**Who it is for**
- A polar research institute that wants to record earthquakes on the sea floor under drifting ice, where no ship can lower an instrument.
- The product is an autonomous underwater vehicle. It carries a seismometer down, lies still while it records, and swims back.

**Mission**
- Depth 4,500 m.
- Nine hours' running at 1.5 m/s.
- Twelve days' recording on the bottom.
- Must answer its helm at 0.3 m/s, close under the ice.
- Finds an acoustic beacon hung on a 6 mm line, catches the line and holds on against 200 N.
- Must leave the bottom within three weeks even if all power is lost.

**Payload (both units need a dry housing)**
- Seismometer: 96 mm across, 380 mm long, 4.2 kg.
- Recorder with its own 800 Wh cells: 96 mm across, 520 mm long, 2.4 kg. The pair draws 2 W.
- Both stand on flanges 126 mm across, with three M5 screws on a 114 mm circle.
- Provide for the electrical release of a tethered float, to be added later.

**Handling**
- Mass in air: 200 kg.
- Hull 533 mm in diameter, to lie in our cradles.
- Flies in small aircraft: parts with hand tools into lengths under 1.7 m.
- Must pass end-on through our drill's 0.9 m ice hole.
- Ship's crane with a single hook; allow for a snatch of 7.5 kN.
- Our field chargers suit packs of 30 V nominal.
- Sea water, and storage on deck from −20 to +40 °C.

**Volume and cost**
- Four a year, the first for the coming field season.
- A premium product: a lost vehicle costs more than a dear part. Even so, four a year won't repay heavy tooling.

## Design

**Forty-six megapascals**

Depth settles most of this vehicle. 4,500 m × 1,040 kg/m³ × 9.81 is 46 MPa. A dry aluminium hull 533 mm across, worked at 300 MPa, needs 46 × 266 / 300 = 41 mm of wall, or about 170 kg for each metre. That breaks the 200 kg target at once. So the hull floods, and only what must stay dry gets a pressure housing.

The fairing is then just a skin: 5 mm ABS half shells, vacuum-formed over one-sided patterns that four vehicles a year can repay. They screw to polyethylene frames, which don't corrode and weigh almost nothing in water.

For the navigation unit and computer I compare an aluminium tube with a glass sphere. A 7075 tube of 156 by 132 mm displaces 19.6 kg of water a metre and weighs 15.3 kg, so its end caps eat the lift. A stock 432 mm glass sphere displaces 43 kg and weighs 17 kg. The sphere wins and goes in the tail bay, under a collar, since it pulls upward with some 200 N.

The seismometer and recorder are long and thin, so they do get tubes. At the bore the equivalent stress is √3 × 46 × 78² / (78² − 66²) = 280 MPa, which 7075-T6 bears, as it yields near 500; a long tube of this wall buckles only at about 90 MPa of outside pressure. The seismometer lies low in the middle bay. The recorder's tube rides on the back in a polyethylene saddle, where its leads are in reach. It is about 3 kg heavy in water up there, and costs righting moment. Five insulated posts for the later float's release stand on bonded feet, so they put no holes in the tube. The ports do, and bonded rings stiffen the wall beside them.

The 2.04 kWh battery is a bought pressure-tolerant pack of 30 V and 27 kg, low in the nose. Eight slabs of syntactic foam, about 65 litres, fill the upper nose and bay and lift 65 × (1.025 − 0.52) = 33 kg.

**Steering at a crawl**

Fins are the usual choice. At 0.3 m/s the flow has 46 Pa of dynamic pressure, so 0.1 m² of fin gives about 5 N. Turning the propeller's thrust does better: 225 N at standstill, swung by 15°, gives 58 N sideways. So the thruster and its duct hang in a gimbal, and there are no fins to catch on ice.

Drag at 1.5 m/s, taking a coefficient of 0.2, is 1,153 Pa × 0.25 m² × 0.2 = 58 N. At 62% propeller efficiency that is 140 W on the shaft, or 4.5 N m at 300 rpm. A 0.5 N m brushless motor through a 10:1 planetary gearhead at 90% gives just that. The gearhead is rated at 14.7 N m and sees 12 at most. Two 6002 bearings carry the overhung propeller, so the gearhead carries torque only.

A dry motor housing would need a shaft seal against 46 MPa. I fill the thruster, both steering actuators and the tail controller with oil instead. A spring-loaded diaphragm keeps the oil above the sea by 200 N / 72 cm² = 28 kPa, and that is all the seals hold.

Each steering axis has one screw actuator of 410 N. Its lever is never under 46 mm in pitch or 48 mm in yaw, so it gives at least 18 N m. The duct at 15° and cruise needs about 1,153 Pa × 0.053 m² × 130 mm = 8 N m, with a lift coefficient of one. The screw is self-locking and needs no brake. Pins of 8 mm stainless run in polymer bushes that the sea lubricates.

The duct is 440 mm across. Casting it whole needs a mould, so it is printed in PA12 as four quarters with bonded finger joints. The propeller is printed too, with 5 mm of tip clearance.

**Down, still, and back up**

Two steel discs of 6.1 kg hang above openings in the bay's belly. With both aboard the vehicle is an estimated 4.7 kg heavy. That it lies still isn't shown: those 46 N must hold some 1.5 m² of side against the bottom current. That is to be worked out for the site, and the discs must grow if it falls short. Dropping one lets it swim home nearly neutral; dropping both brings it up about 6 kg light. Each hangs on a pin that an oil-filled puller of 300 N draws out. The weight is only 60 N, so friction can't hold the pin. Between pin and weight sits a link that corrodes through in 14 days, which needs no power at all.

For the beacon's line, a stainless horn on the side leads it past a sprung bronze gate. At 200 N the gate bends at 200 × 29.5 / 105 = 56 MPa.

**Crane, hole and aircraft**

Three sections meet at milled 6061 rings, held by two-bolt V-band clamps. All four rings are one part.

The single hook takes a bail, which turns on two aluminium beams inside the bay. Most of the snatch goes to the bay's aft ring, 90 mm behind the bail. Each beam sees 3,750 × 500 × 90 / 590 = 286 N m on a 16 by 32 mm section, or 105 MPa. The beams are screwed to that ring but slide on pins in the fore one: at depth ABS shrinks by about half a percent, 3 mm over this bay, and aluminium hardly at all. Folded forward, the bail rests on the top housing.

**Wiring, building, service**

Cables that cross a joint have wet-mate plugs, and pass the frames in split grommets. Power and signals for the tail's drives run inside the oil hoses, with slack loops at the gimbal. Zinc anodes guard most of the aluminium, but none is bonded to the joint clamps, the battery's case and strap, the modem's case or the deck posts, and each of these must get one.

Thruster and gimbal are built on the bench, then the deck with the sphere, then bay and nose stacked on tie rods. The sections are clamped together, and the oil is pumped in and bled. Without an upper tail cover 1.24 m of the back would lie open to the flow and the ice, so one is lowered on next: a notch in its front edge lets the leads through, and eight M5 screws hold it. The top housing is strapped on after it, as its end overhangs the cover by 102 mm, and the bail comes last. The battery charges in place, with that cover off: with the thruster straight, the crew draws it 107 mm aft, just short of the duct's vanes, and lifts it away. A key pulled from outside shuts the vehicle down.

**Against the brief**

- Depth: to be tested. The worst places are the ports' edges in the top tube, near 400 MPa by estimate; a pressure test must prove them.
- Nine hours at 1.5 m/s: missed by estimate, and still to be tested. 2,040 Wh / 220 W is 9.3 hours, but the gearhead's input (156 W) and the electronics (44 W) leave only 20 W for losses, cold takes some charge, and the motor has no torque to spare at cruise. With motor and driver at 80% and a tenth of the charge lost to cold, the pack must grow to at least (156 / 0.8 + 44) × 9 / 0.9 = 2,390 Wh, which adds about 5 kg, and foam to float it. Converter losses and the heavy leg out come on top, and the drag is a guess, so drag and draw must be measured before pack and motor are settled.
- Twelve days' recording: met for energy, at 288 h × 2 W = 576 of 800 Wh. That the links hold so long is to be tested, and that the vehicle lies still is to be worked out.
- Leaving the bottom within three weeks: to be tested, as links corrode more slowly in cold water, and some 60 N of lift must also pull the hull out of the mud.
- Helm at 0.3 m/s: 58 N at full thrust; to be tried in water.
- Finding the beacon: a hydrophone array in the nose is there for it; to be tried under ice.
- Line and 200 N: to be tested. The gate bears it, at 56 MPa where even soft phosphor bronze yields at about 130, but one of the horn's two M6 screws, in polyethylene, takes 200 × 52 / 20 + 100 = 620 N.
- Payload units: met. The 126 mm flanges enter 132 mm bores and find their M5 threads on 114 mm; the seismometer's 380 mm have 400, the recorder's 520 have 688. 30 V charging: met, as the pack is 30 V nominal. Float release: posts and wiring are there.
- Mass: missed. I estimate 232 kg on the hook, with oil and both weights. Nothing cheap sheds 32 kg, so a question to the institute: can crane, cradles and aircraft take that, and the larger pack on top?
- 533 mm hull: met by the fairing. The straps lie 0.8 mm proud of it, and clamp lugs, buckles, horn, safety pins and the lifting eyes to come stand out further, so the cradles must clear them.
- Lengths under 1.7 m: met; the tail is longest at 1.52 m.
- 0.9 m hole: missed. The vehicle fits, at about 0.84 m over the back's cable loop, bail folded, but it can't yet be hung end-on safely. That loop must be unplugged while the bail swings past it. The bail lifts level only, so end-on the crew needs a strop. Round a smooth hull that can slip and drop the vehicle, so the bay's fore ring must get two lifting eyes, on opposite sides, for a two-legged sling that clears the horn; from the aft ring, 90 mm behind the bail, the vehicle would hang askew. How the ABS passes the pull on, and how the crew lets the sling go under water, is to be worked out, and the eyes proof-loaded. The model below has neither these eyes nor the larger pack yet, and both hold up its release.
- Snatch of 7.5 kN: 105 MPa in the beams on an upright pull, up to about 140 on one that leans aft, and an estimated 140 in the bail; to be proof-loaded.
- −20 to +40 °C: the frames have play for shrinkage; ABS must be knock-tested cold. Sea water: the missing zincs named above must be added, and how long they all last is to be measured.
- Four a year: no part needs a closed mould. The first for the coming season: not shown; suppliers' delivery times must be set against the open work above. Cost: not costed; prices are to be asked before release.

One more debt. The vehicle goes out heavy, so holding depth on that leg costs power.

design.py (build123d, millimetres) builds the pieces and their assembly, and ends with product, the parts list, where each made piece names the folder of its shop programs. Its other words: bodies: what moves as one, the first standing still; joins: how the copies of a body hold; joints: a tree, each at 0 in the pose drawn; holds_by: the pair that keeps a setting, or hand, or load; stops: copies that meet at the end of a range; loops: pins that close a linkage; couples: gears, screws, belts and cables; springs: their two ends; cables: drawn only; order: each copy with the way it comes from, and how far; show: about six seconds of the product at work; yearly: how many are made in a year; spec: the ratings, loads, sizes and flows of such a product; drives: what moves each axis; balances: it walks, flies, swims or balances; unit: two parts of one bought reducer or screw. Part 1 of 5:

FILE: design.py
"""A 21 inch under-ice autonomous underwater vehicle with a gimballed ducted thruster.
The fairing floods."""

import math
from functools import cache

from build123d import *


SLIP, LEAD_IN, BUSH_PRESS, RIDGE, GLUE_GAP = 0.06, 0.5, 0.06, 0.08, 0.2  # fits; a grooved pin's ridges stand over its size

# ---------------------------------------------------------------- hull; x runs aft from the nose tip
HULL_R = 266.5
WALL, SUNK = 5, 0.1  # fairing, and its screws' heads under the skin
NOSE_ARCS = [(50, 37), (175, 20.5), (1090, 21)]  # radius and turn of each arc; a last one runs out into the cylinder
NOSE_FLAT, SEAM = 0.1, 1  # taken off the very tip, and the gap between two half shells
TAIL_START, TAIL_ARC, TAIL_END = 2010, 2320, 2805
FORE_JOINT, AFT_JOINT = 925, 1548
JOINT_GAP, SKIRT = 17, 30  # from a joint to its fairing, and the ring's length under the fairing
RING_SHOULDER = JOINT_GAP - 0.1  # leaves room for the fairing's trimmed edge
LIP_R, LIP_T, LIP_TAPER, GROOVE_R, GROOVE_END = 262.5, 4, 2, 256, 14  # past the groove, a shoulder takes the thrust of the fairing's edge
RING_BORE_R, RING_WEB, SKIRT_BORE_R = 244, 22, 254.5
RING_LUG, LUG_ROOT, LUG_SINK = 26, 8.5, (14, 9)  # width and root radius of the lugs inside a ring, and their counterbores
CROWN_LUG, RIM_LUG, KEEL_LUG = (70, 194), (238, -32), (0, -228)  # for the lifting beams, the gunwales' ties and an anode
RING_ANODE = (36, 14)
DOWEL_R, DOWEL_HOLES = 250, (6, 6.5)  # each ring holds one dowel and takes its mate's
RING_SCREW_ANGLES = (*range(66, 115, 8), *(way for dip in (4, 10, 16, 45, 76, 85) for way in (180 + dip, 360 - dip)))  # close at crown, rim and keel, which carry the bending
CLAMP_W, CLAMP_GAP, CLAMP_LUG, CLAMP_BOLT_R = 26, 3, 19, 276
NOSE_FRAMES = (200, 400, 600, 800)
BAY_X, BAY_PITCH = 1243, 220
BAY_FRAMES = (BAY_X - BAY_PITCH, BAY_X, BAY_X + BAY_PITCH)
FRAME_T, FRAME_RIM = 20, 30
SCREW_ROW = 20  # degrees above and below the split
DRAIN_D, NOSE_DRAINS, BAY_DRAINS, TAIL_DRAINS = 16, (140, 500, 700, 850), (1000,), (1660, 2100, 2350, 2560)
VENT_D, NOSE_VENT, BAY_VENT, AIR_WAY, KEY_HOLE = 8, 860, 1498, 12, 14  # air runs along the crown to a vent; key holes under the deck's units
BAY_WINDOW, CABLE_HOLE, GROMMET_RIM, GROMMET_LIP = (160, -110, 80), 26, 30, 2  # a cable's hole passes its plug
BATTERY_RUN, NOSE_RUN, RELEASE_RUN = (165, -40), (135, -5), (105, -175)  # where the long cables pass the frames
CHARGE_RUN = (-135, -5)
INLINE_D, INLINE_TAIL = 18, 36  # the nose, release and charge cables each end in a moulded socket, which a grommet holds in the bay's first or last frame
BATTERY_PLAY, PAYLOAD_PLAY = (3, 2), 1.2  # at -20 C the frames have shrunk by 1.7, 0.8 and 1.0 more than what they hold
TRIM_SIZE, TRIM_Z, TRIM_PITCH, TRIM_PLATES = (130, 50, 9), -215, 60, (2, 2)  # so many plates fore and aft float it level and 1 kg light; they are the keel when both weights are gone
TIE_D, TIE_Y, TIE_Z, WINDOW_Z = 8, 150, 46, 64  # tie rods and the frames' upper windows
WINDOW_BAY, NOSE_SILL, BAY_SILL = 210, -5, 32  # between the rods a window reaches down to its sill
NOSE_FOAM_Z, BAY_FOAM_Z, FOAM_GAP = 30, 17, 2  # all foam lies high
NOSE_SLAB, BAY_SLAB = (NOSE_FRAMES[1] - NOSE_FRAMES[0] - FRAME_T) / 2, (BAY_PITCH - FRAME_T) / 2
NOSE_SLABS = [x + FRAME_T / 2 + k * NOSE_SLAB for x in NOSE_FRAMES[1:3] for k in (0, 1)]
BAY_SLABS = [x + FRAME_T / 2 + k * BAY_SLAB for x in BAY_FRAMES[:2] for k in (0, 1)]

# ---------------------------------------------------------------- nose equipment
BATTERY_L, BATTERY_W, BATTERY_H, BATTERY_Z = 465, 267, 127, -162
PAD_X, BATTERY_PAD = NOSE_FRAMES[1] + FRAME_T / 2, (60, 110, 3)
BATTERY_X = PAD_X + BATTERY_PAD[2]
BATTERY_PLUGS, PLUG_BOSS = [(BATTERY_L - 35, y) for y in (70, -70, 0)], (32, 28)  # plus, ground and charge
STRAP_T, STRAP_W, STRAP_Y, STRAP_FOOT, STRAP_Z, STRAP_PAD_Y = 3, 50, 140, 30, -125, 75
STRAP_H = BATTERY_X + BATTERY_L + BATTERY_PAD[2] - NOSE_FRAMES[3] - FRAME_T / 2
ARRAY_D, ARRAY_PCD = 130, 100
SOUNDER_D, SOUNDER_X, SOUNDER_Z, SOUNDER_L = 60, 352, -190, 140

# ---------------------------------------------------------------- wire latch, on the near side
LATCH_ANGLE, LATCH_T, LATCH_BEND, HORN_Y, HORN_ROOT, HORN_BACK = 193, 6, 12, 36, -10, 26
HORN = [(HORN_BACK, 19), (HORN_BACK, 56), (-58, 56), (-90, 50), (-90, 47), (-66, 25), (HORN_ROOT - 5, 25), (HORN_ROOT, 20), (HORN_ROOT, 19)]  # along the hull, and out from it
GATE_AT, GATE_W, GATE_HUB = (-62, 41), 8, 11  # a 6 mm wire at the root lies 3 clear of the blade's sweep
GATE_BLADE, STOP_ARM, SPRING_ARM = (0, 43), (98, 41), (160, 19)  # angle, from the hull toward the stern, and length
STOP_R, STOP_D, STOP_L, GATE_EYE, SPRING_POST, GATE_COIL, GATE_WIRE = 36, 6, 16, 14.5, (-16, 51), 6, 0.7
STOP_ASIDE = math.degrees(math.asin((GATE_W + STOP_D) / 2 / STOP_R))
GATE_SWING = round(STOP_ARM[0] - 2 * STOP_ASIDE, 1)
SPRING_Z, SPRING_HEAD_Z, SPRING_PIN_L = 13.7, 17, (16, 20)  # the spring and its pins' heads over the horn

# ---------------------------------------------------------------- pressure housings
TUBE_D, TUBE_BORE = 156, 134
TUBE_DRAWN, SEAL_LAND = 132, 26  # the bore between the seal lands; 280 MPa at 4500 m
CAP_T, CAP_SPIGOT, CAP_PCD, SENSOR_PCD, CAP_THREAD = 20, 24, 145, 114, 29  # 44 thick: about 320 MPa at the port's edge at 4500 m
SENSOR_D, SENSOR_WELL, LOGGER_L, SEISMOMETER_L, CENTRING = 96, 20, 520, 380, (20, 10)  # a centring ring's width, and its distance from the free end
TOP_X, TOP_L, TOP_Z = 640, 990, 355
TOP_VALVE, TOP_PLUG, TOP_PORTS = (1377, 90), (1594, 90), [(1426, 90), (1594, 330)]  # station and angle
STIFFENER_BORE, STIFFENER_W, STIFFENER_OFF = 64, 14, 18  # beside the ports; they keep the ports' edges near 400 MPa at 4500 m
STIFFENERS = [TOP_VALVE[0] - STIFFENER_OFF, (TOP_VALVE[0] + TOP_PORTS[0][0]) / 2, TOP_PORTS[0][0] + STIFFENER_OFF, TOP_PLUG[0] - STIFFENER_OFF]
TOP_POSTS = [(736, 102), (804, 80), (840, 112), (781, 188), (813, 172)]
POST_FOOT, POST_BOSS, POST_STEM, POST_CORE, POST_H = (26, 14), 14, 12, 4.3, 9  # the posts stand on bonded feet, and leave the pressure wall whole
HOUSING_KEY, KEY_Z, KEY_PLAY = (100, 30), 269, 0.6  # bonded under the top housing, it lies in a slot of the saddle
KEEPER_T, KEEPER_D, KEEPER_HEAD = 5, 16, 32
PAYLOAD_Z, PAYLOAD_PROUD, PAYLOAD_BAND_X = -70, 14, 1045  # two lugs fix and clock its aft end; a sprung band holds the other down, and lets it slide
PAYLOAD_LUG, PAYLOAD_LUG_R, LUG_TONGUE = (38, 20), 92, 5
PAYLOAD_L = 2 * (BAY_PITCH + FRAME_T / 2 + PAYLOAD_PROUD - CAP_T)
SADDLE_X, SADDLE_L, SADDLE_STEPS = 1230, 524, [(78, 274), (66, 286), (54, 298)]  # half width and height of each step
BAND_W, BAND_T, HULL_BANDS, TUBE_BANDS = 19, 0.8, (-252, 252), (-170, 110)
HULL_BAND_Z, TUBE_BAND_Z, BAND_WAY = 269, 268, 20  # the hull bands pass over the saddle's ends, the tube bands under it
BUCKLE, BUCKLE_ANGLE, BAND_SPRING = (16, 24), 40, (14, 30)  # every band has a spring, which follows hull and housings as they shrink at depth

# ---------------------------------------------------------------- lifting gear: bail, two beams, and the bay's two rings
BAIL_X, BAIL_Z, BAIL_LEAN, BAIL_LEG, BAIL_R, BAIL_W, BAIL_T, BAIL_TIP, BAIL_TAPER = 1436, 272, 23, 278, 80, 40, 16, 32, 110
BAIL_FOLD = math.degrees(math.acos((TOP_Z + TUBE_D / 2 - BAIL_Z) / math.hypot(BAIL_LEG + BAIL_R, BAIL_W / 2)) - math.atan2(BAIL_W / 2, BAIL_LEG + BAIL_R))
BAIL_SWING = (-math.floor(10 * (BAIL_LEAN + BAIL_FOLD)) / 10, 22)  # forward it folds down onto the top housing; aft both legs meet the stop, short of the housing's plug
YOKE_X, YOKE_L, YOKE_T, YOKE_LUG = 1540, 30, 6, (98, 30)  # that stop: a yoke bonded under the housing, and its lugs' reach and height
BAIL_PIVOT, BAIL_FLANGE, BAIL_FLANGE_T, FRICTION_T = 18, 26, 3, 2.4
LIFT_T, LIFT_H, EAR_W, EAR_HOLE, FOAM_SLOT = 16, 32, 24, 32, 22
LIFT_FLOAT, LIFT_PIN = 5, (8, 40)  # the beams slide on pins in the fore ring: at 4500 m the fairing has shrunk 3.1 more than they
LIFT_ENDS, EAR_Y = (FORE_JOINT + RING_WEB + LIFT_FLOAT, AFT_JOINT - RING_WEB), CROWN_LUG[0] + LIFT_T / 2

# ---------------------------------------------------------------- abort weight, and the anchor weight that sets it down on the sea floor
WEIGHTS_X, WEIGHT_D, WEIGHT_T, LINK_D, LINK_L, LINK_STUD = [BAY_X + side * BAY_PITCH / 2 for side in (-1, 1)], 150, 45, 12, 32, 12
BEAM_W, BEAM_H, BEAM_Z, BEAM_PITCH, BEAM_DOWEL, RELEASE_D, RELEASE_STROKE = 60, 40, -178, 30, (6, 50), 8, 18
FLUSH_W, FLUSH_DEPTH = 10, 10  # a channel leads the sea past the link's waist; one in each face, as the aft beam lies upside down
PULLER_D, PULLER_L, PULLER_NOSE = 38, 96, 16
SAFETY_D, SAFETY_L, SAFETY_Z, SAFETY_HOLES = 8, 320, -28, (8.5, 12)  # on deck and on the crane a pin runs through the fairing and each weight

# ---------------------------------------------------------------- tail bay; x runs aft from the sphere's centre
SPHERE_X, SPHERE_R, GLASS = 1875, 216, 14  # stock 17 inch instrument sphere
BELT_R, BELT_H = 222, 12
COLLAR_Z, COLLAR_BORE_R, COLLAR_R = (28, 48), (216.5, 213), 225.5  # the collar's mouth is 6 less across than the glass
CLOCK_WAY, CLOCK_R, CLOCK_W, CLOCK_PAD, CLOCK_Z, CLOCK_PLAY = 120, 230, 14, (40, 221), (-44, -14), 0.2  # the key that keeps the inertial unit's heading
PENETRATOR_DIP, PENETRATOR_WAYS, DEPTH_WAY = 14, (158, 169, 191, 202, 348, 0, 12), 336
GLASS_HOLE, GLASS_FACES, GLASS_BUSH, DISC_SPRING = 13.5, (22, 26), (25, 2, 12), (12.2, 25, 1.2)  # no metal touches the glass but the flange with the O-ring
VACUUM_PORTS = [(210, 80), (251, 58)]  # bearing and elevation
RAIL_TOP, RAIL_T = -2, 20
RAIL_EDGE = [(-278, 236), (-225, 236), (-225, 100), (-150, 100), (120, 140), (190, 140), (190, 228), (296, 226), (302, 198), (490, 160), (490, 116.5), (558, 116.5), (558, 196), (660, 171), (745, 146), (745, 116.5), (792, 116.5)]
RAIL_NOTCH = {(302, 198): [(410, 216), (414, 175)]}  # the near gunwale stands back from the junction box's cover and screws
RAIL_SCREW_X = (1680, 1960, 2240, 2480, 2650)
DECK_TOP, DECK_T, SEAT_R = -85, 15, 203
DECK_EDGE = [(-262, 150), (-180, 232), (200, 228), (400, 208), (560, 172)]
DECK_CABLE, DECK_HOSE = (325, 160), (490, -65)  # ways through the deck
KEEPER_R, KEEPER_WAYS, POST_D = 234, (47, 150), 16
TAIL_TIE, TAIL_TIE_END, TAIL_TIE_SCREWS = 20, -113, (-212, -148, -128)  # the bars that tie the gunwales to the ring
TAB_L, TAB_W, TAB_T, TAB_H, TABS = 76, 18, 3, 22, (-169, 276)  # the tail cover is screwed to the tabs' lips, to the lugs and to the ring's two outer crown holes
COVER_LUG, COVER_LUGS, COVER_SCREW_Z = (30, 14, 20), [(TABS[0], 1), (TABS[1], 1), (700, 1), (700, -1)], 14
COVER_SKIN, COVER_VENT, COVER_NOTCH = 5.5, 1700, (75, 90, 50.5)  # its screws' seats outside the tabs and lugs; the notch's length, width and angle
RAIL_PLUGS = {"Service cap": (329, 217), "Shut-off plug": (376, 210), "Fill valve": (516, 180)}
SWITCH_AT, SWITCH_SIZE, SWITCH_PITCH = (445, 200), (60, 50, 30), 44  # the stop switch hangs under the far gunwale
STOP_KEY_D, STOP_KEY_IN, STOP_KEY_OUT, STOP_KEY_HEAD, STOP_KEY_HOLE = 16, 35, 24, (28, 6), 20  # its key is pulled from outside the closed hull
STOP_KEY_BEAD, STOP_KEY_SLIT = 0.5, (6, 28)  # the key's slit end snaps into a groove
CHASSIS_R, CHASSIS_T, CHASSIS_TOP, MOUNT_R, MOUNT_W, MOUNT_H = 196, 4, -6, 182, 36, 26
MOUNT_PAD = 4  # sponge, for the 0.9 that the glass shrinks at depth
INS_AT, INS_SIZE = (-15, 5, 85), (150, 140, 90)
BRACKET_T, BRACKET_W, BRACKET_H, BRACKET_FOOT = 3, 110, 128, 30
POWER_BOARD, POWER_AT, POWER_POSTS = (200, 64), (0, -122), 45
POWER_PLUGS = {"battery": (-62, 21), "thruster": (-44, 21), "steering": (-26, 23), "converter": (-12, 23), "bus": (14, 24), "computer": (33, 24), "enable": (56, 24)}
LARGE_FUSES, FUSE_PEG = {"main": (-60, 4), "thruster": (-42, 4)}, 2.4  # ATO fuse holders
BOARD_T, BOARD_INSET, BOARD_CORNER, TERMINAL_H = 2, 4.5, 4, 10
STACK_HOLES, STACK_CARD = [(-42.9, -40), (-42.9, 40), (42.9, -36.2), (42.9, 37.5)], 1.6  # PC/104, from the card's middle
CONVERTER_AT, DRYER_AT = (140, 10), (-152, 15)
COMP_AT, COMP_D, COMP_BORE, COMP_PCD, COMP_BASE, COMP_CAN = (375, 42), 127, 100, 117, 60, 159
COMP_FLOOR, COMP_ROOF, PISTON_D, PISTON_L, PISTON_T, PISTON_Z, DIAPHRAGM_T = 10, 10, 92, 100, 6, 42, 1
COMP_RECESS, COMP_PILOT, BEAD_H, PISTON_LAND, LAND_PLAY = 108, 4, 2.4, 12, 0.6
TELL_Z, TELL_TRAVEL, TELL_SLOT = PISTON_L - PISTON_LAND / 2, 28, 10  # two screws in slots show the fill, stop the piston and cage the spring; 0.41 litres from end to end
COMP_WIRE, COMP_COIL, COIL_SEAT, COIL_RECESS, COMP_TURN, FILL_TURN = 4.5, 76, 80, 3, -70, 120  # the coil swells to 77.2 when squeezed
COMP_SPRING = COMP_BASE + COMP_CAN - COMP_ROOF + COIL_RECESS - PISTON_Z - PISTON_T
MODEM_AT, MODEM_D, MODEM_H, MODEM_HEAD = (501, 35), 90, 219, 40
TIMER_AT, TIMER_SIZE = (245, 155), (90, 90, 109)
JUNCTION_AT, JUNCTION, JUNCTION_COVER = (342, -167), (104, 77, 205), 8
BOX_WALL, BOX_CORNER, BOX_SCREW, BOX_SEAL, BOX_CORD, BOX_FLOOR = 15, 8, 4.5, 11, 3, 12  # both oil-filled boxes; insets from the outside
BLEED = 5  # the bleed screws' thread

# ---------------------------------------------------------------- steering gear; x runs aft from the gimbal's centre
GIMBAL_X, STEER = 2840, 15
ARM_Y, ARM_T, ARM_FRONT, ARM_TOP, ARM_LOW, ARM_TIP = 104, 12, -450, 45, -35, 14
ARM_WINDOW = [(-350, 4, 17), (-235, 3, 9)]  # place and radius of its ends
FEET_X, FOOT, FOOT_PITCH = (-428, -188), (36, 30, 20), 18
CROSS_X, CROSS_T, CROSS_LOW, CROSS_FOOT = -380, 12, -76, 50
RING_FRONT, RING_AFT, RING_R, RING_BORE, RING_LIP_R, RING_LIP, RING_PCD = -65, 17, 103, 93, 82, 15, 179
RING_FLARE, RING_FLARE_L = 3, 9  # the bore opens aft, so that hub and inner body swing clear up to the yaw actuator's stops
PIN_THREAD, PIN_HEAD, PIN_HEAD_T, PIN_REACH, PIN_D, PIN_L, PIN_KEY, PIN_SOCKET = 12, 18, 3.5, 13, 8, 9.5, 6, 4
BUSH_D, BUSH_L, BUSH_FLANGE, BUSH_RIM, PIVOT_PLAY, YAW_PIN_Z = 10, 8.5, 1, 15, 0.3, 100
BODY_FRONT, BODY_R, HUB_X, HUB_END, HUB_R, HUB_END_R, HUB_WALL = -22, 91, 45, 125, 83, 49, 8
HUB_SCREW_X = 93
DUCT_NOSE, DUCT_TAIL = (217, 100), 220  # radius and station of the leading edge; station of the trailing edge
DUCT_OUT = [(219.5, 106), (220, 122), (217, 160), (210, 195), (203, DUCT_TAIL)]
DUCT_IN = [(212, 104), (205, 119), (198.5, 150), (197, 175), (198.5, 202), (201.5, DUCT_TAIL)]
VANES, VANE_AT, VANE_SCREW_AT = 8, 31.5, 9
FINGERS, FINGER_LAP = (90, 122, 142, 162, 230), 4  # the quarters interlock: stations between the fingers, and degrees that each reaches past the butt
VANE_ROWS = [(48, 81, 70, 10, 10), (110, 103, 59, 8, 4), (208, 137, 38, 6, 0)]  # radius, station, chord, thickness, skew
BLADES, BLADE_X, PROP_PITCH = 3, 178, 340
BLADE_ROWS = [(12, 36, 14), (45, 46, 12), (95, 54, 9), (150, 44, 6), (192, 22, 3)]  # radius, chord, thickness
SPINNER_X, SPINNER_END, SPINNER_R, SPINNER_TIP, SLEEVE_D, SET_SCREW_X, END_SCREW_SEAT = 127, 218, 48, 10, 22, 158, 29

# thruster
MOTOR_D, MOTOR_L, MOTOR_PCD, ROTOR_D, MOTOR_SHAFT = 48, 72, 36, 28, 6
GEAR_SQUARE, GEAR_HOLES, GEAR_PILOT, GEAR_L, GEAR_RATIO, GEAR_KEY, GEAR_SOCKET = 42, 31, 22, 50, 10, 8, 11  # NEMA 17
POD_D, POD_BORE, FLANGE_D, FLANGE_PCD, SPIGOT = 66, 58, 90, 78, 7
PLATE_X, PLATE_T, MOTOR_FLANGE, GEAR_FLANGE = 11, 6, 8, 8
POD_FRONT, LID_T, LID_BORE, LID_LAND, LID_PCD = -84, 6, 50, 14, 58
ELBOW_R, ELBOW_NUT, ELBOW_TURN = 12, 15, -45  # the hose leaves the lid sideways in a loop, which steering bends no tighter than R44
BEARING_X, BEARING_SPAN, BEARING_BORE, BEARING_D, BEARING_W, BEARING_WALL, END_PLAY = 82, 27, 15, 32, 9, 4, 0.1  # two 6002
SPACER_BORE, SPACER_D = 15.1, 19
BEARING_SEAT, BEARING_LEAD, CLIP_D, CLIP_GROOVE = BEARING_BORE + 0.01, BEARING_BORE - SLIP, 14.3, 1.1  # k5 seat; groove for DIN 471 15
RETAINER_D, RETAINER_PCD, SEAL_D, SEAL_W, SEAL_PLATE = 40, 53, 26, 7, 3
SHAFT_X, SHAFT_SHOULDER, SHAFT_END, SHAFT_D, SHAFT_FLAT, FLAT_L = 78, 139, 175, 12, 5, 12
MOTOR_X, GEAR_X, POD_SEAT = PLATE_X - SPIGOT, PLATE_X + PLATE_T + SPIGOT, PLATE_X + PLATE_T + GEAR_FLANGE
BEARINGS_X, SHAFT_COLLAR = (BEARING_X, BEARING_X + BEARING_SPAN), BEARING_X + BEARING_SPAN + BEARING_W
RETAINER_X = SHAFT_COLLAR + SPIGOT

# actuators; z runs from the anchor pin to the rod's eye
STROKE_IN, STROKE_OUT, EYE_W, EYE_PIN, EYE_BUSH, PIN_SHOULDER = 17.5, 24.5, 9.8, 6, 8, 10
FORK_GAP, FORK_W, CHEEK_R = 10, 20, 8  # each pin is held on both sides of its eye
CAN_D, CAN_BORE, CAN_Z, CAN_END, CAN_PCD, CAN_PORT, CAN_FLOOR, TONGUE_D = 50, 36, 12, 102, 43, 80, 20, 16
BARREL_D, BARREL_END, BARREL_FLANGE, NUT_BORE, ROD_D, ROD_END = 34, 205, 8, 20, 14, 250
SERVO_D, SERVO_L, SERVO_PCD, SERVO_Z = 22, 64, 29, 94
NUT_Z, NUT_L, LEAD_D, LEAD, LEAD_END = 115.5, 8, 6, 1, 168
GUIDE_D, GUIDE_L, ROD_SEAL_D, ROD_SEAL_W, SEAL_GROOVE, GLAND_T, GLAND_PCD = 16, 12, 20, 5, 5.5, 3, 27
OIL_WAY, OIL_WAY_R, OIL_WAY_L, ROD_VENT = 6, 10.5, 7, 2  # past the motor's nose, and into the hollow rod
SEAL_Z = BARREL_END - SEAL_GROOVE
LUG_T, LUG_L, LUG_H, LUG_SIDE, LUG_PITCH, LUG_BACK, LUG_FRONT = 8, 76, 20, 9, 64, -8, 14
YAW_Y, YAW_ARM_W, YAW_ARM_TOP, YAW_ARM_LOW, YAW_ARM_PAD, YAW_PAD_T, YAW_ARM_SCREWS = 64, 25, -30, -44, -75, 12, (-50, -38)
YAW_COLUMN, YAW_ANODE_X = (14, 28), -200  # the fork's back, ahead of its pin
PITCH_SLOPE = 3  # the anchor lies over the eye, which keeps the lever between 46 and 100
ACTUATOR_L = (RING_FRONT - CROSS_X - 2 * LUG_H) / math.cos(math.radians(PITCH_SLOPE))
YAW_EYE = (BODY_FRONT - LUG_H, YAW_Y, 0)
YAW_ANCHOR = (YAW_EYE[0] - ACTUATOR_L, YAW_Y, 0)
PITCH_EYE = (RING_FRONT - LUG_H, 0, LUG_SIDE - math.sqrt(RING_PCD**2 - LUG_PITCH**2) / 2)
PITCH_ANCHOR = (CROSS_X + LUG_H, 0, PITCH_EYE[2] + ACTUATOR_L * math.sin(math.radians(PITCH_SLOPE)))

# tail controller
CONTROL_AT, CONTROL_BOX, CONTROL_BASE, CONTROL_ROOF, CONTROL_EDGE = (-275, -48, -3), (200, 104, 66), 12, 11, 2
TAIL_BOARD, TAIL_BOARD_AT, TAIL_POSTS, DRIVER_AT = (110, 52), (-26, 9), 12, (58, 12)
CONTROL_PORTS = [(x, -27) for x in (-58, -26, 6, 56)]
TAIL_PLUGS = {"supply": (-30, -16), "pitch": (-3, -16), "yaw": (20, -16), "pulse": (49, 10), "leak": (-49, 9)}
PROBE_AT, PROBE_SIZE = (-76, -27), (10, 14, 3)

# ---------------------------------------------------------------- threads
PITCH = {3: 0.5, 4: 0.7, 5: 0.8, 6: 1, 8: 1.25, 10: 1, 12: 1.5, 16: 1.5}
CLEARANCE = {3: 3.4, 4: 4.5, 5: 5.5, 6: 6.6, 8: 9, 10: 11}
PORT, PORT_FACE = 12, 21
SEAL_FACE, SEAL_FACE_T = 20.5, 2  # a connector's round face, which holds its O-ring

UP, DOWN, FORE, AFT, NEAR, FAR = (0, 0, 1), (0, 0, -1), (-1, 0, 0), (1, 0, 0), (0, -1, 0), (0, 1, 0)
BASE = (Align.CENTER, Align.CENTER, Align.MIN)
SIDES = (-1, 1)


# ================================================================ sketches, seats and holes
def sin(degrees):
    return math.sin(math.radians(degrees))


def cos(degrees):
    return math.cos(math.radians(degrees))


def seat(at, way=UP, along=None):
    """A place on a face; its z points out of the face."""
    return Plane(origin=at, z_dir=way, x_dir=along).location


def circle_of(pcd, count, z, way=UP, start=0):
    return [seat((pcd / 2 * cos(a), pcd / 2 * sin(a), z), way) for a in (start + k * 360 / count for k in range(count))]


def grid_of(length, width, z, way=UP, at=(0, 0)):
    return [seat((at[0] + i * length / 2, at[1] + j * width / 2, z), way) for i in SIDES for j in SIDES]


def moved(frame, seats):
    return [frame * s for s in seats]


def seen_from(frame, seats):
    return moved(frame.inverse(), seats)


def profile(*points, plane=Plane.XZ):
    """A closed outline; a third number chamfers that corner."""
    corners = []
    for k, point in enumerate(points):
        here = Vector(*point[:2])
        ends = [Vector(*points[(k + step) % len(points)][:2]) for step in (-1, 1)]
        corners += [here + (end - here).normalized() * point[2] for end in ends] if len(point) > 2 else [here]
    face = Face(Wire.make_polygon(corners))
    return plane * (face if face.normal_at().Z > 0 else -face)


def rounded(points, radius, plane=Plane.XY):
    with BuildSketch(plane) as sketch:
        add(profile(*points, plane=Plane.XY))
        fillet(sketch.vertices(), radius)
    return sketch.sketch


def slab(length, width, radius=0, z=0, at=(0, 0)):
    with BuildSketch(Plane.XY.offset(z)) as sketch:
        with Locations(at):
            RectangleRounded(length, width, radius) if radius else Rectangle(length, width)
    return sketch.sketch


def hexagon(flats, z=0):
    with BuildSketch(Plane.XY.offset(z)) as sketch:
        RegularPolygon(flats / 2, 6, major_radius=False)
    return sketch.sketch


def annulus(bore, outside, z0, z1, edge=0):
    """The section of a plain ring or, with no bore, a disc."""
    corner = (edge,) if edge else ()
    return profile((bore / 2, z0), (outside / 2, z0, *corner), (outside / 2, z1, *corner), (bore / 2, z1))


def cut_round(seats, *points):
    with Locations(*seats):
        add(Solid.revolve(profile(*points), 360, Axis.Z), mode=Mode.SUBTRACT)


def bore(seats, d, depth, start=-1):
    """A plain hole between two depths under each seat."""
    cut_round(seats, (0, -start), (d / 2, -start), (d / 2, -depth), (0, -depth))


def clear(seats, size, depth):
    bore(seats, CLEARANCE[size], depth + 1)


def countersink(seats, size, depth, sunk=0):
    head, r = 1.12 * size, CLEARANCE[size] / 2
    mouth = [(0, 3), (head, 3), (head, -sunk)] if sunk else [(0, 1), (head + 1, 1)]
    cut_round(seats, *mouth, (r, r - head - sunk), (r, -depth - 1), (0, -depth - 1))


def tap(seats, size, depth, start=0):
    """A blind thread that begins `start` under each seat, with the tap drill's run-out."""
    core, end = (size - PITCH[size]) / 2, -start - depth
    floor = end - 2 * PITCH[size]
    cut_round(seats, (0, 0.5 - start), (size / 2, 0.5 - start), (size / 2, end), (core, end), (core, floor), (0, floor - 0.6 * core))


def port(seats, depth):
    """A tapped port with a spot face, in a round wall."""
    bore(seats, PORT_FACE, 0, start=-6)
    bore(seats, PORT, depth)


def gland(bore_d, z, cord=2):
    """An O-ring groove round a spigot: 25% squeeze."""
    revolve(annulus(bore_d - 1.5 * cord, bore_d + 1, z - 0.7 * cord, z + 0.7 * cord), mode=Mode.SUBTRACT)


def box_seal_groove(length, width, plane):
    with BuildSketch(plane) as sketch:
        for side, mode in ((2, Mode.ADD), (-2, Mode.SUBTRACT)):
            RectangleRounded(length - 2 * (BOX_SEAL - side), width - 2 * (BOX_SEAL - side), BOX_CORNER + BOX_WALL - BOX_SEAL + side, mode=mode)
    return sketch.sketch


def box_screws(length, width, z, ends=()):
    x, y = length / 2 - BOX_SCREW, width / 2 - BOX_SCREW
    return [*(seat((i, j * y, z), DOWN) for i in (-x + 2, -x / 3, x / 3, x - 2) for j in SIDES), *(seat((end * x, 0, z), DOWN) for end in ends)]


def board_holes(size, columns):
    return [seat((i * (size[0] / 2 - BOARD_INSET), j * (size[1] / 2 - BOARD_INSET), BOARD_T)) for i in columns for j in SIDES]


# ================================================================ the hull's lines
@cache
def hull_arcs():
    """Centre, radius, and first and last slope of each arc of the hull's outline."""
    arcs, x, r, slope = [], 0, 0, 90
    for radius, turn in [*NOSE_ARCS, (None, None)]:
        if radius is None:
            radius, turn = (HULL_R - r) / (1 - cos(slope)), slope
        cx, cr = x + radius * sin(slope), r - radius * cos(slope)
        arcs.append((cx, cr, radius, slope, slope - turn))
        slope -= turn
        x, r = cx - radius * sin(slope), cr + radius * cos(slope)
    return [*arcs, (TAIL_START, HULL_R - TAIL_ARC, TAIL_ARC, 0, -22)]


def hull_at(x):
    """Radius and slope of the outside at a station."""
    for cx, cr, radius, first, last in hull_arcs():
        if cx - radius * sin(first) <= x <= cx - radius * sin(last):
            slope = math.degrees(math.asin((cx - x) / radius))
            return cr + radius * cos(slope), slope
    return HULL_R, 0


def hull_section(inset, x0, x1, origin=0):
    """The half section between two stations, from the axis to `inset` under the outside."""
    x0 = max(x0, inset + NOSE_FLAT)
    with BuildSketch() as sketch:
        with BuildLine():
            arcs = [ThreePointArc(*[(cx - origin - (radius - inset) * sin(a), cr + (radius - inset) * cos(a)) for a in (first, (first + last) / 2, last)]) for cx, cr, radius, first, last in hull_arcs()]
            Line(arcs[-2] @ 1, arcs[-1] @ 0)
            Polyline(arcs[-1] @ 1, ((arcs[-1] @ 1).X, 0), arcs[0] @ 0)
        make_face()
        with Locations(((x0 + x1) / 2 - origin, 0)):
            Rectangle(x1 - x0, 4 * HULL_R, mode=Mode.INTERSECT)
    return sketch.sketch


def skin_seat(x, angle):
    """A seat on the outside of the hull; the angle runs from the far side over the top."""
    r, slope = hull_at(x)
    return seat((x, r * cos(angle), r * sin(angle)), (-sin(slope), cos(slope) * cos(angle), cos(slope) * sin(angle)), (cos(slope), sin(slope) * cos(angle), sin(slope) * sin(angle)))


def frame_screws(x):
    entry = x - (WALL + FRAME_T / 2) * sin(hull_at(x)[1])
    return [skin_seat(entry, a) for a in (SCREW_ROW, 180 - SCREW_ROW, 180 + SCREW_ROW, -SCREW_ROW)]


def ring_screws(joint, side):
    return [skin_seat(joint + side * (JOINT_GAP + SKIRT / 2), a) for a in RING_SCREW_ANGLES]


def rail_screws(side):
    return [skin_seat(x, 90 - side * (90 - math.degrees(math.asin((RAIL_TOP - RAIL_T / 2) / (hull_at(x)[0] - 2 * WALL))))) for x in RAIL_SCREW_X]


def upper(seats):
    return [s for s in seats if s.position.Z > 0]


def lower(seats):
    return [s for s in seats if s.position.Z < 0]


def tube_seat(x, angle, sunk=0):
    return Rot(0, 0, angle) * seat((TUBE_D / 2 - sunk, 0, x - TOP_X), AFT, UP)


def rim_seat(x, side):
    """A place on a gunwale, just inside the tail cover's skin; its y points outward."""
    r, slope = hull_at(x + SPHERE_X)
    return Pos(x, side * (r - WALL - 1.5), RAIL_TOP) * Rot(0, 0, 90 - 90 * side + side * slope)


def globe_seat(bearing, elevation, r):
    way = Vector(cos(bearing) * cos(elevation), sin(bearing) * cos(elevation), sin(elevation))
    return seat(way * r, way)


def gate_place(angle, r):
    """A point of the horn's top face, from the gate's pivot."""
    return (GATE_AT[0] + r * sin(angle), HORN_Y + LATCH_T, GATE_AT[1] - r * cos(angle))


# ================================================================ where things stand, and their screws
HULL = Pos(0, 0, HULL_R + BAND_T)
ALONG = Plane.YZ.location  # lays a turned piece's z along the hull
FLIP = Rot(180, 0, 0)
BAY, TAIL, GIMBAL = HULL * Pos(BAY_X, 0, 0), HULL * Pos(SPHERE_X, 0, 0), HULL * Pos(GIMBAL_X, 0, 0)
POD = GIMBAL * ALONG
RINGS = [HULL * Pos(x, 0, 0) * Rot(0, 0, turn) for x in (FORE_JOINT, AFT_JOINT) for turn in (180, 0)]
CLAMP_BOLTS = [seat((0, side * CLAMP_BOLT_R, CLAMP_LUG)) for side in SIDES]
DOWELS = [seat((0, side * DOWEL_R, 0), FORE) for side in SIDES]
CROWN_SCREWS, RIM_SCREWS = ([seat((LUG_SINK[1], side * y, z), FORE) for side in SIDES] for y, z in (CROWN_LUG, RIM_LUG))
KEEL_SCREW = seat((LUG_SINK[1], *KEEL_LUG), FORE)
UNDER_LUG = Pos(0, 0, LUG_SINK[1] - RING_WEB)

SHELL_SCREWS = {
    "Fairing screw": {"nose": [s for x in NOSE_FRAMES for s in frame_screws(x)], "bay": [s for x in BAY_FRAMES for s in frame_screws(x)], "tail": [*rail_screws(-1), *rail_screws(1)]},
    "Ring screw": {"nose": ring_screws(FORE_JOINT, -1), "bay": [*ring_screws(FORE_JOINT, 1), *ring_screws(AFT_JOINT, -1)], "tail": lower(ring_screws(AFT_JOINT, 1))},
}
NOSE_SCREWS, BAY_SCREWS, TAIL_SCREWS = ([s for sections in SHELL_SCREWS.values() for s in sections[name]] for name in ("nose", "bay", "tail"))
NOSE_TIES, BAY_TIES = (NOSE_FRAMES[1] - FRAME_T / 2, NOSE_FRAMES[3] + FRAME_T / 2), (BAY_FRAMES[0] - FRAME_T / 2, BAY_FRAMES[2] + FRAME_T / 2)
TIE_WASHER, TIE_END = 1.6, 15
TIE_SEATS = [seat((x, side * TIE_Y, TIE_Z), way) for ends in (NOSE_TIES, BAY_TIES) for x, way in zip(ends, (FORE, AFT)) for side in SIDES]
TRIMS = [seat((x, 0, TRIM_Z), way, FAR) for x, way in zip(BAY_TIES, (FORE, AFT))]
TRIM_SCREWS = [seat((side * TRIM_PITCH / 2, 0, TRIM_SIZE[2])) for side in SIDES]
BATTERY_RUNS = [(side * BATTERY_RUN[0], BATTERY_RUN[1]) for side in SIDES]
SOCKETS = [seat((BAY_TIES[0], *NOSE_RUN), FORE), seat((BAY_TIES[1], *RELEASE_RUN), AFT), seat((BAY_TIES[1], *CHARGE_RUN), AFT)]
GROMMETS = {  # the diameter that it grips, and each seat
    "Battery lead grommet": (9, [seat((x + FRAME_T / 2, *run), AFT) for x in BAY_FRAMES for run in BATTERY_RUNS]),
    "Nose cable grommet": (7, [seat((x + FRAME_T / 2, *NOSE_RUN), AFT) for x in (*NOSE_FRAMES[1:], *BAY_FRAMES[1:])]),
    "Charge lead grommet": (7, [seat((x + FRAME_T / 2, *CHARGE_RUN), AFT) for x in BAY_FRAMES[:2]]),
    "Release cable grommet": (5, [seat((BAY_X + FRAME_T / 2, *RELEASE_RUN), AFT), seat((SPHERE_X + DECK_CABLE[0], DECK_CABLE[1], DECK_TOP))]),
    "Socket grommet": (INLINE_D, SOCKETS),
}

ARRAY = seat((NOSE_FRAMES[0] - FRAME_T / 2, 0, 0), FORE, FAR)
ARRAY_SCREWS = circle_of(ARRAY_PCD, 4, -FRAME_T, DOWN, 45)
SOUNDER = Pos(SOUNDER_X, 0, SOUNDER_Z)
SOUNDER_SCREWS = [seat((PAD_X - SOUNDER_X, 0, z), AFT) for z in (50, 100)]
BATTERY = Pos(BATTERY_X, 0, BATTERY_Z)
BATTERY_PADS = [seat((PAD_X, 0, BATTERY_Z + BATTERY_H / 2), AFT, FAR), *(seat((BATTERY_X + BATTERY_L, side * STRAP_PAD_Y, STRAP_Z), AFT, UP) for side in SIDES)]
STRAP = seat((NOSE_FRAMES[3] + FRAME_T / 2, 0, STRAP_Z), AFT, FAR)
STRAP_SCREWS = [seat((i * (STRAP_Y + STRAP_FOOT - 14), j * 12, STRAP_T)) for i in SIDES for j in SIDES]

LATCH = skin_seat(NOSE_FRAMES[3], LATCH_ANGLE)
LATCH_SCREWS = [seat((0, y, LATCH_T)) for y in (-15, 5)]
GATE = seat(gate_place(0, 0), FAR, AFT)
GATE_STOP = seat(gate_place(STOP_ARM[0] - STOP_ASIDE, STOP_R), FAR)  # the stop arm rests on it, and the open blade meets it
SPRING_PINS = [seat(gate_place(SPRING_ARM[0], GATE_EYE), FAR), seat((SPRING_POST[0], HORN_Y + LATCH_T, SPRING_POST[1]), FAR)]
SPRING_ENDS = [(s * Pos(0, 0, SPRING_Z)).position for s in SPRING_PINS]
SPRING_WAY = (SPRING_ENDS[1] - SPRING_ENDS[0]).normalized()
GATE_SPRING = round((SPRING_ENDS[1] - SPRING_ENDS[0]).length - 3, 1)

TOP, PAYLOAD = HULL * Pos(TOP_X, 0, TOP_Z) * ALONG, BAY * Pos(-PAYLOAD_L / 2, 0, PAYLOAD_Z) * ALONG
CAPS = [cap for tube, length in ((TOP, TOP_L), (PAYLOAD, PAYLOAD_L)) for cap in (tube * FLIP, tube * Pos(0, 0, length))]
CAP_SCREWS = circle_of(CAP_PCD, 6, CAP_T)
SENSOR, SENSOR_FLANGE = Pos(0, 0, -CAP_SPIGOT) * FLIP, 6
SENSOR_SCREWS = circle_of(SENSOR_PCD, 3, SENSOR_FLANGE, start=30)
TOP_PORT_SEATS = [tube_seat(*place, sunk=2) for place in TOP_PORTS]
TOP_POST_SEATS = [tube_seat(*place) for place in TOP_POSTS]
PAYLOAD_LUGS = [CAPS[3] * Rot(0, 0, turn) * Pos(0, 0, CAP_T - PAYLOAD_PROUD) for turn in (0, 180)]
PAYLOAD_LUG_SCREWS = [seat((r, 0, PAYLOAD_PROUD + LUG_TONGUE)) for r in (CAP_PCD / 2, PAYLOAD_LUG_R)]  # into the tube, and into the frame
SADDLE = HULL * Pos(SADDLE_X, 0, 0)
LIFT_BEAMS = [HULL * Pos(BAIL_X, side * CROWN_LUG[0], CROWN_LUG[1]) for side in SIDES]
LIFT_NOSE = seat((LIFT_ENDS[0] - BAIL_X, 0, 0), FORE)
EAR_HOLES = [seat((BAIL_X, side * CROWN_LUG[0], TOP_Z)) for side in SIDES]
BAIL = HULL * Pos(BAIL_X, 0, BAIL_Z) * Rot(0, BAIL_LEAN, 0)
BAIL_EARS, BAIL_SLEEVE = [seat((0, side * EAR_Y, 0), (0, side, 0)) for side in SIDES], BAIL_R + BAIL_T - EAR_Y
RED_BANDS = [SADDLE * Pos(x, 0, 0) * Rot(0, 0, turn) for x, turn in zip(HULL_BANDS, (180, 0))]

BEAMS = [HULL * Pos(x, 0, BEAM_Z) * Rot(0, turn, 0) for x, turn in zip(WEIGHTS_X, (0, 180))]
BEAM_SCREWS, BEAM_DOWELS = ([seat((i * (BAY_PITCH + FRAME_T) / 2, j * BEAM_PITCH / 2, 0), (i, 0, 0)) for j in SIDES] for i in SIDES)
PULLER = seat((0, BEAM_W / 2, 0), FAR)
WEIGHT_HANG = BEAM_H / 2 + 1  # from the weight's top to the release pin
WEIGHTS = [HULL * Pos(x, 0, BEAM_Z - WEIGHT_HANG) for x in WEIGHTS_X]
SAFETY_PIN = seat((0, -SAFETY_L / 2, SAFETY_Z), NEAR)

PENETRATORS = [globe_seat(a, -PENETRATOR_DIP, SPHERE_R - 0.5) for a in PENETRATOR_WAYS]
DEPTH_SEAT = globe_seat(DEPTH_WAY, -PENETRATOR_DIP, SPHERE_R - 0.5)
VACUUM_SEATS = [globe_seat(*place, SPHERE_R - 0.5) for place in VACUUM_PORTS]
UNDER_GLASS = Pos(0, 0, 1 - GLASS) * FLIP
INNER_SEATS = [TAIL * s * UNDER_GLASS for s in (*PENETRATORS, DEPTH_SEAT, *VACUUM_SEATS)]
CLOCK = Rot(0, 0, CLOCK_WAY)
MOUNTS = [Rot(0, 0, a) * Pos(0, 0, CHASSIS_TOP - CHASSIS_T) for a in (45, 135, 225, 315)]
CHASSIS = TAIL * Pos(0, 0, CHASSIS_TOP)
CHASSIS_SCREWS = circle_of(2 * MOUNT_R, 4, 0, start=45)
INS = TAIL * Pos(*INS_AT)
BRACKETS = [Pos(INS_AT[0] + side * INS_SIZE[0] / 2, INS_AT[1], 0) * Rot(0, 0, 90 - 90 * side) for side in SIDES]
BRACKET_FEET = [seat((BRACKET_FOOT - 9, y, BRACKET_T)) for y in (-40, 40)]
BRACKET_EARS = [seat((BRACKET_T, y, INS_AT[2] - CHASSIS_TOP), AFT) for y in (-40, 40)]
BRACKET_SCREWS, INS_SCREWS = ([b * s for b in BRACKETS for s in seats] for seats in (BRACKET_FEET, BRACKET_EARS))
POWER_HOLES, TAIL_HOLES = board_holes(POWER_BOARD, (-1, 0, 1)), board_holes(TAIL_BOARD, SIDES)
POWER_SEATS = moved(Pos(*POWER_AT, -BOARD_T), POWER_HOLES)
STACK_SCREWS = [seat((x, -y, 0)) for x, y in STACK_HOLES]
STACK_POSTS = [seat((x, y, 0), DOWN) for x, y in STACK_HOLES]
UNDER_SCREWS = [seat((*p, -CHASSIS_T), DOWN) for p in ((CONVERTER_AT[0], CONVERTER_AT[1] - 25), (CONVERTER_AT[0], CONVERTER_AT[1] + 25), DRYER_AT)]

FEET = [Pos(x, side * (ARM_Y + ARM_T + FOOT[1] / 2), RAIL_TOP) for x in FEET_X for side in SIDES]
FOOT_SCREWS = [f * seat((-FOOT_PITCH / 2, 0, FOOT[2])) for f in FEET]
FOOT_CROSS = [f * seat((FOOT_PITCH / 2, side * FOOT[1] / 2, FOOT[2] / 2), (0, side, 0)) for f, side in zip(FEET, SIDES * 2)]
FOOT_SEATS = seen_from(TAIL, moved(GIMBAL, FOOT_SCREWS))
SPHERE_KEEPERS = [seat((KEEPER_R * cos(a), side * KEEPER_R * sin(a), RAIL_TOP)) for a in KEEPER_WAYS for side in SIDES]
POSTS = [Pos(s.position.X, s.position.Y, DECK_TOP) for s in (*SPHERE_KEEPERS, *FOOT_SEATS[:2])]
POST_L = RAIL_TOP - RAIL_T - DECK_TOP
UNDER_DECK = Pos(0, 0, -DECK_T) * FLIP
COMP, MODEM, TIMER, JUNCTION_BOX = (Pos(*p, DECK_TOP) for p in (COMP_AT, MODEM_AT, TIMER_AT, JUNCTION_AT))
COMP *= Rot(0, 0, COMP_TURN)
COMP_SCREWS, COMP_MOUNTS = circle_of(COMP_PCD, 4, 0, DOWN, 45), circle_of(COMP_PCD, 2, -DECK_T, DOWN, 90)
TELL_TALES = [seat((0, side * (COMP_BORE - LAND_PLAY) / 2, TELL_Z), (0, side, 0)) for side in SIDES]
COMP_PORTS = [Rot(0, 0, turn) * seat((COMP_D / 2 - 2, 0, 24), AFT) for turn in (0, FILL_TURN)]
TWIN_SCREWS = [seat((x, 0, -DECK_T), DOWN) for x in (-25, 25)]
UNIT_SCREWS = [*(unit * s for unit in (MODEM, TIMER, JUNCTION_BOX * Pos(0, JUNCTION[1] / 2, 0)) for s in TWIN_SCREWS), *moved(COMP, COMP_MOUNTS)]
SWITCH = Pos(*SWITCH_AT, RAIL_TOP - RAIL_T)
SWITCH_SCREWS = [seat((side * SWITCH_PITCH / 2, 0, -SWITCH_SIZE[2]), DOWN) for side in SIDES]
STOP_KEY = seat((0, SWITCH_SIZE[1] / 2, -SWITCH_SIZE[2] / 2), FAR)
JUNCTION_FACE = seat((0, 0, JUNCTION[2] / 2), FAR, UP)
JUNCTION_SCREWS = box_screws(JUNCTION[2], JUNCTION[0], -JUNCTION_COVER, SIDES)
JUNCTION_TUBES = [seat((0, 42, JUNCTION[2])), seat((-JUNCTION[0] / 2, 28, 112), FORE)]
JUNCTION_PORT = seat((-JUNCTION[0] / 2, 36, 70), FORE)
JUNCTION_VALVE, JUNCTION_BLEED = seat((JUNCTION[0] / 2, 28, 84), AFT), seat((26, 42, JUNCTION[2]))
TERMINALS = JUNCTION_FACE * Pos(0, 0, JUNCTION[1] - BOX_FLOOR) * FLIP
TERMINAL_SCREWS = [seat((x, 0, 5)) for x in (-54, 54)]
TAB_SEATS, COVER_LUG_SEATS = [rim_seat(x, -1) for x in TABS], [rim_seat(*place) for place in COVER_LUGS]
TAB_SCREW, TAB_EYE = seat((0, -18, TAB_T)), seat((0, 7 - TAB_L, TAB_T))
COVER_LUG_SCREW = seat((-COVER_LUG[0] / 4, -COVER_LUG[1] / 2, COVER_LUG[2]))
COVER_SCREWS = [*ring_screws(AFT_JOINT, 1)[:7:6], *(Pos(SPHERE_X, 0, 0) * s * seat((x, COVER_SKIN, COVER_SCREW_Z), FAR) for seats, x in ((TAB_SEATS, 0), (COVER_LUG_SEATS, COVER_LUG[0] / 4)) for s in seats)]
TIES = [Pos(0, side * RIM_LUG[0], RIM_LUG[1]) for side in SIDES]
TIE_SCREWS = [seat((x, 0, RAIL_TOP - RIM_LUG[1])) for x in TAIL_TIE_SCREWS]

ARM_SCREWS = [seat((CROSS_X - CROSS_T / 2, side * (ARM_Y + ARM_T), z), (0, side, 0)) for side in SIDES for z in (-20, 28)]
ANODE_T = 10
ANODE_SCREW = seat((CROSS_X - CROSS_T - ANODE_T, MODEM_AT[1] + 15, 10), FORE)

YAW_ANODE_SCREW = seat((YAW_ANODE_X, YAW_Y, YAW_ARM_LOW - ANODE_T), DOWN)
PITCH_PINS = [seat((side * (ARM_Y + ARM_T), 0, 0), (side, 0, 0)) for side in SIDES]
YAW_PINS = [seat((0, side * YAW_PIN_Z, 0), (0, side, 0)) for side in SIDES]
BUSH_SEAT = Pos(0, 0, -PIN_REACH - PIVOT_PLAY - BUSH_FLANGE)
HUB_CONE = math.degrees(math.atan((HUB_R - HUB_END_R) / (HUB_END - HUB_X)))
HUB_SEAT = seat((HUB_R - (HUB_SCREW_X - HUB_X) * sin(HUB_CONE) / cos(HUB_CONE), 0, HUB_SCREW_X), (cos(HUB_CONE), 0, sin(HUB_CONE)))
QUARTERS = [Rot(0, 0, 90 * k - VANE_AT) for k in range(4)]
QUARTER_SCREWS = [Rot(0, 0, VANE_SCREW_AT + k * 360 / VANES) * HUB_SEAT for k in range(VANES // 4)]
DUCT_SCREWS = [q * s for q in QUARTERS for s in QUARTER_SCREWS]
SET_SCREWS = [Rot(0, 0, (k + 0.5) * 360 / BLADES) * seat((SHAFT_FLAT + 20, 0, SET_SCREW_X), AFT) for k in range(BLADES)]
END_SCREW = seat((0, 0, SHAFT_END + END_SCREW_SEAT))
MOTOR_SCREWS = circle_of(MOTOR_PCD, 4, GEAR_X)
COLLET_SCREW = seat((6, 4, GEAR_X + 6), FAR)
GEAR_SCREWS = grid_of(GEAR_HOLES, GEAR_HOLES, GEAR_X + 6)
FLANGE_SCREWS = circle_of(FLANGE_PCD, 4, PLATE_X - MOTOR_FLANGE, DOWN)
POD_SCREWS = circle_of(FLANGE_PCD, 4, PLATE_X - MOTOR_FLANGE, DOWN, 45)
LID_SCREWS = circle_of(LID_PCD, 4, POD_FRONT - LID_T, DOWN, 45)
LID_PORT = seat((0, 0, POD_FRONT - LID_T), DOWN)
ELBOW = LID_PORT * Rot(0, 0, ELBOW_TURN)
ELBOW_MOUTH = seat((ELBOW_R, 0, 6 + ELBOW_R), AFT)
LID_BLEED = seat((0, 19, POD_FRONT - LID_T), DOWN)
RETAINER_SCREWS = circle_of(RETAINER_PCD, 4, RETAINER_X + SEAL_W + SEAL_PLATE)

PITCH_ACTUATOR = GIMBAL * seat(PITCH_ANCHOR, (cos(PITCH_SLOPE), 0, -sin(PITCH_SLOPE)), (sin(PITCH_SLOPE), 0, cos(PITCH_SLOPE)))
YAW_ACTUATOR = GIMBAL * seat(YAW_ANCHOR, AFT, FAR)
ACTUATORS = [PITCH_ACTUATOR, YAW_ACTUATOR]
LUGS = [GIMBAL * seat((CROSS_X, 0, PITCH_ANCHOR[2]), AFT, UP), GIMBAL * seat((RING_FRONT, 0, PITCH_EYE[2]), FORE, DOWN), GIMBAL * seat((BODY_FRONT, YAW_Y, 0), FORE, NEAR)]
LUG_SCREWS = [seat((LUG_SIDE, side * LUG_PITCH / 2, LUG_T)) for side in SIDES]
EYE_PINS = [seat((0, FORK_W / 2, z), FAR) for z in (0, ACTUATOR_L)]
CAN_SCREWS = circle_of(CAN_PCD, 4, CAN_END + BARREL_FLANGE, start=45)
GLAND_SCREWS = circle_of(GLAND_PCD, 3, BARREL_END + GLAND_T, start=90)
CAN_SEATS = [Rot(0, 0, turn) * seat((0, CAN_D / 2 - 2.5, CAN_PORT), FAR) for turn in (90, 0)]  # one takes the hose, the other the bleed plug
SERVO_SCREWS = circle_of(SERVO_PCD, 2, SERVO_Z - 4, DOWN)
YAW_ARM_SEATS = [seat((RING_FRONT - YAW_PAD_T, RING_PCD / 2 * cos(a), RING_PCD / 2 * sin(a)), FORE) for a in YAW_ARM_SCREWS]

CONTROL = GIMBAL * Pos(*CONTROL_AT)
CONTROL_SCREWS = box_screws(*CONTROL_BOX[:2], -CONTROL_BASE)
BASE_SCREWS = [seat((CROSS_X - CROSS_T, CONTROL_AT[1] + y, CONTROL_AT[2] - 7), FORE) for y in (-15, 35)]
BASE_SIDE_SCREW = seat((-226, -ARM_Y - ARM_T, CONTROL_AT[2] - 7), NEAR)
CONTROL_TUBES = [seat((*p, -CONTROL_BASE), DOWN) for p in CONTROL_PORTS]
CONTROL_BLEED = seat((76, 28, CONTROL_BOX[2]))
TAIL_BOARD_SEATS = moved(Pos(*TAIL_BOARD_AT, -BOARD_T), TAIL_HOLES)
DRIVER_SCREWS = [seat((DRIVER_AT[0] + x, DRIVER_AT[1], 3)) for x in (-20, 20)]


# ================================================================ fairing and structure
def half_shell(x0, x1, origin, side, screws, holes):
    """A thermoformed half of the fairing; holes are (station, diameter) along the keel or the crown."""
    with BuildPart() as shell:
        with BuildSketch() as wall:
            add(hull_section(0, x0, x1, origin))
            add(hull_section(WALL, x0, x1, origin), mode=Mode.SUBTRACT)
        revolve(wall.sketch, Axis((0, 0, 0), (side, 0, 0)), 180)
        split(bisect_by=Plane((0, 0, side * SEAM / 2), z_dir=(0, 0, side)))
        countersink(moved(Pos(-origin, 0, 0), screws), 5, WALL, SUNK)
        for x, d in holes:
            bore([seat((x - origin, 0, side * hull_at(x)[0]), (0, 0, side))], d, 30, start=-20)
    return shell.part


def make_upper_nose_shell():
    return half_shell(0, FORE_JOINT - JOINT_GAP, 0, 1, upper(NOSE_SCREWS), [(NOSE_VENT, VENT_D)])


def make_lower_nose_shell():
    shell = half_shell(0, FORE_JOINT - JOINT_GAP, 0, -1, lower(NOSE_SCREWS), [*((x, DRAIN_D) for x in NOSE_DRAINS), (SOUNDER_X, SOUNDER_D + 4)])
    with BuildPart() as part:
        add(shell)
        clear(moved(LATCH, LATCH_SCREWS), 6, LATCH_T + WALL + 1)
    return part.part


def make_upper_bay_shell():
    shell = half_shell(FORE_JOINT + JOINT_GAP, AFT_JOINT - JOINT_GAP, BAY_X, 1, upper(BAY_SCREWS), [(BAY_VENT, VENT_D)])
    with BuildPart() as part:
        add(shell)
        bore(moved(Pos(-BAY_X, 0, 0), EAR_HOLES), EAR_HOLE, TOP_Z)
    return part.part


def make_lower_bay_shell():
    shell = half_shell(FORE_JOINT + JOINT_GAP, AFT_JOINT - JOINT_GAP, BAY_X, -1, lower(BAY_SCREWS), [*((x, DRAIN_D) for x in BAY_DRAINS), *((x, WEIGHT_D + 10) for x in WEIGHTS_X)])
    with BuildPart() as part:
        add(shell)
        bore(seen_from(BAY, [weight * SAFETY_PIN for weight in WEIGHTS]), SAFETY_HOLES[0], SAFETY_L)
    return part.part


def make_tail_shell():
    shell = half_shell(AFT_JOINT + JOINT_GAP, TAIL_END, SPHERE_X, -1, TAIL_SCREWS, [(x, DRAIN_D) for x in TAIL_DRAINS])
    with BuildPart() as part:
        add(shell)
        bore(UNIT_SCREWS, KEY_HOLE, 0, start=-HULL_R)
        bore([SWITCH * STOP_KEY], STOP_KEY_HOLE, 0, start=-2 * STOP_KEY_OUT)
    return part.part


def make_tail_cover():
    """Its notch is open in front, and slides past the top housing's leads."""
    front, (length, width, angle) = AFT_JOINT + JOINT_GAP, COVER_NOTCH
    shell = half_shell(front, TAIL_END, SPHERE_X, 1, COVER_SCREWS, [(COVER_VENT, VENT_D)])
    with BuildPart() as cover:
        add(shell)
        extrude(Plane(Pos(-SPHERE_X, 0, 0) * skin_seat(front, angle)) * slab(2 * length, width, 10), 6 * WALL, both=True, mode=Mode.SUBTRACT)
    return cover.part


RING_SECTION = [(0, 0), (0, LIP_R), (LIP_T, LIP_R), (LIP_T + LIP_TAPER, GROOVE_R), (GROOVE_END, GROOVE_R), (GROOVE_END, HULL_R), (RING_SHOULDER, HULL_R), (RING_SHOULDER, HULL_R - WALL),
                (JOINT_GAP + SKIRT, HULL_R - WALL), (JOINT_GAP + SKIRT, SKIRT_BORE_R), (RING_WEB, SKIRT_BORE_R), (RING_WEB, 0)]
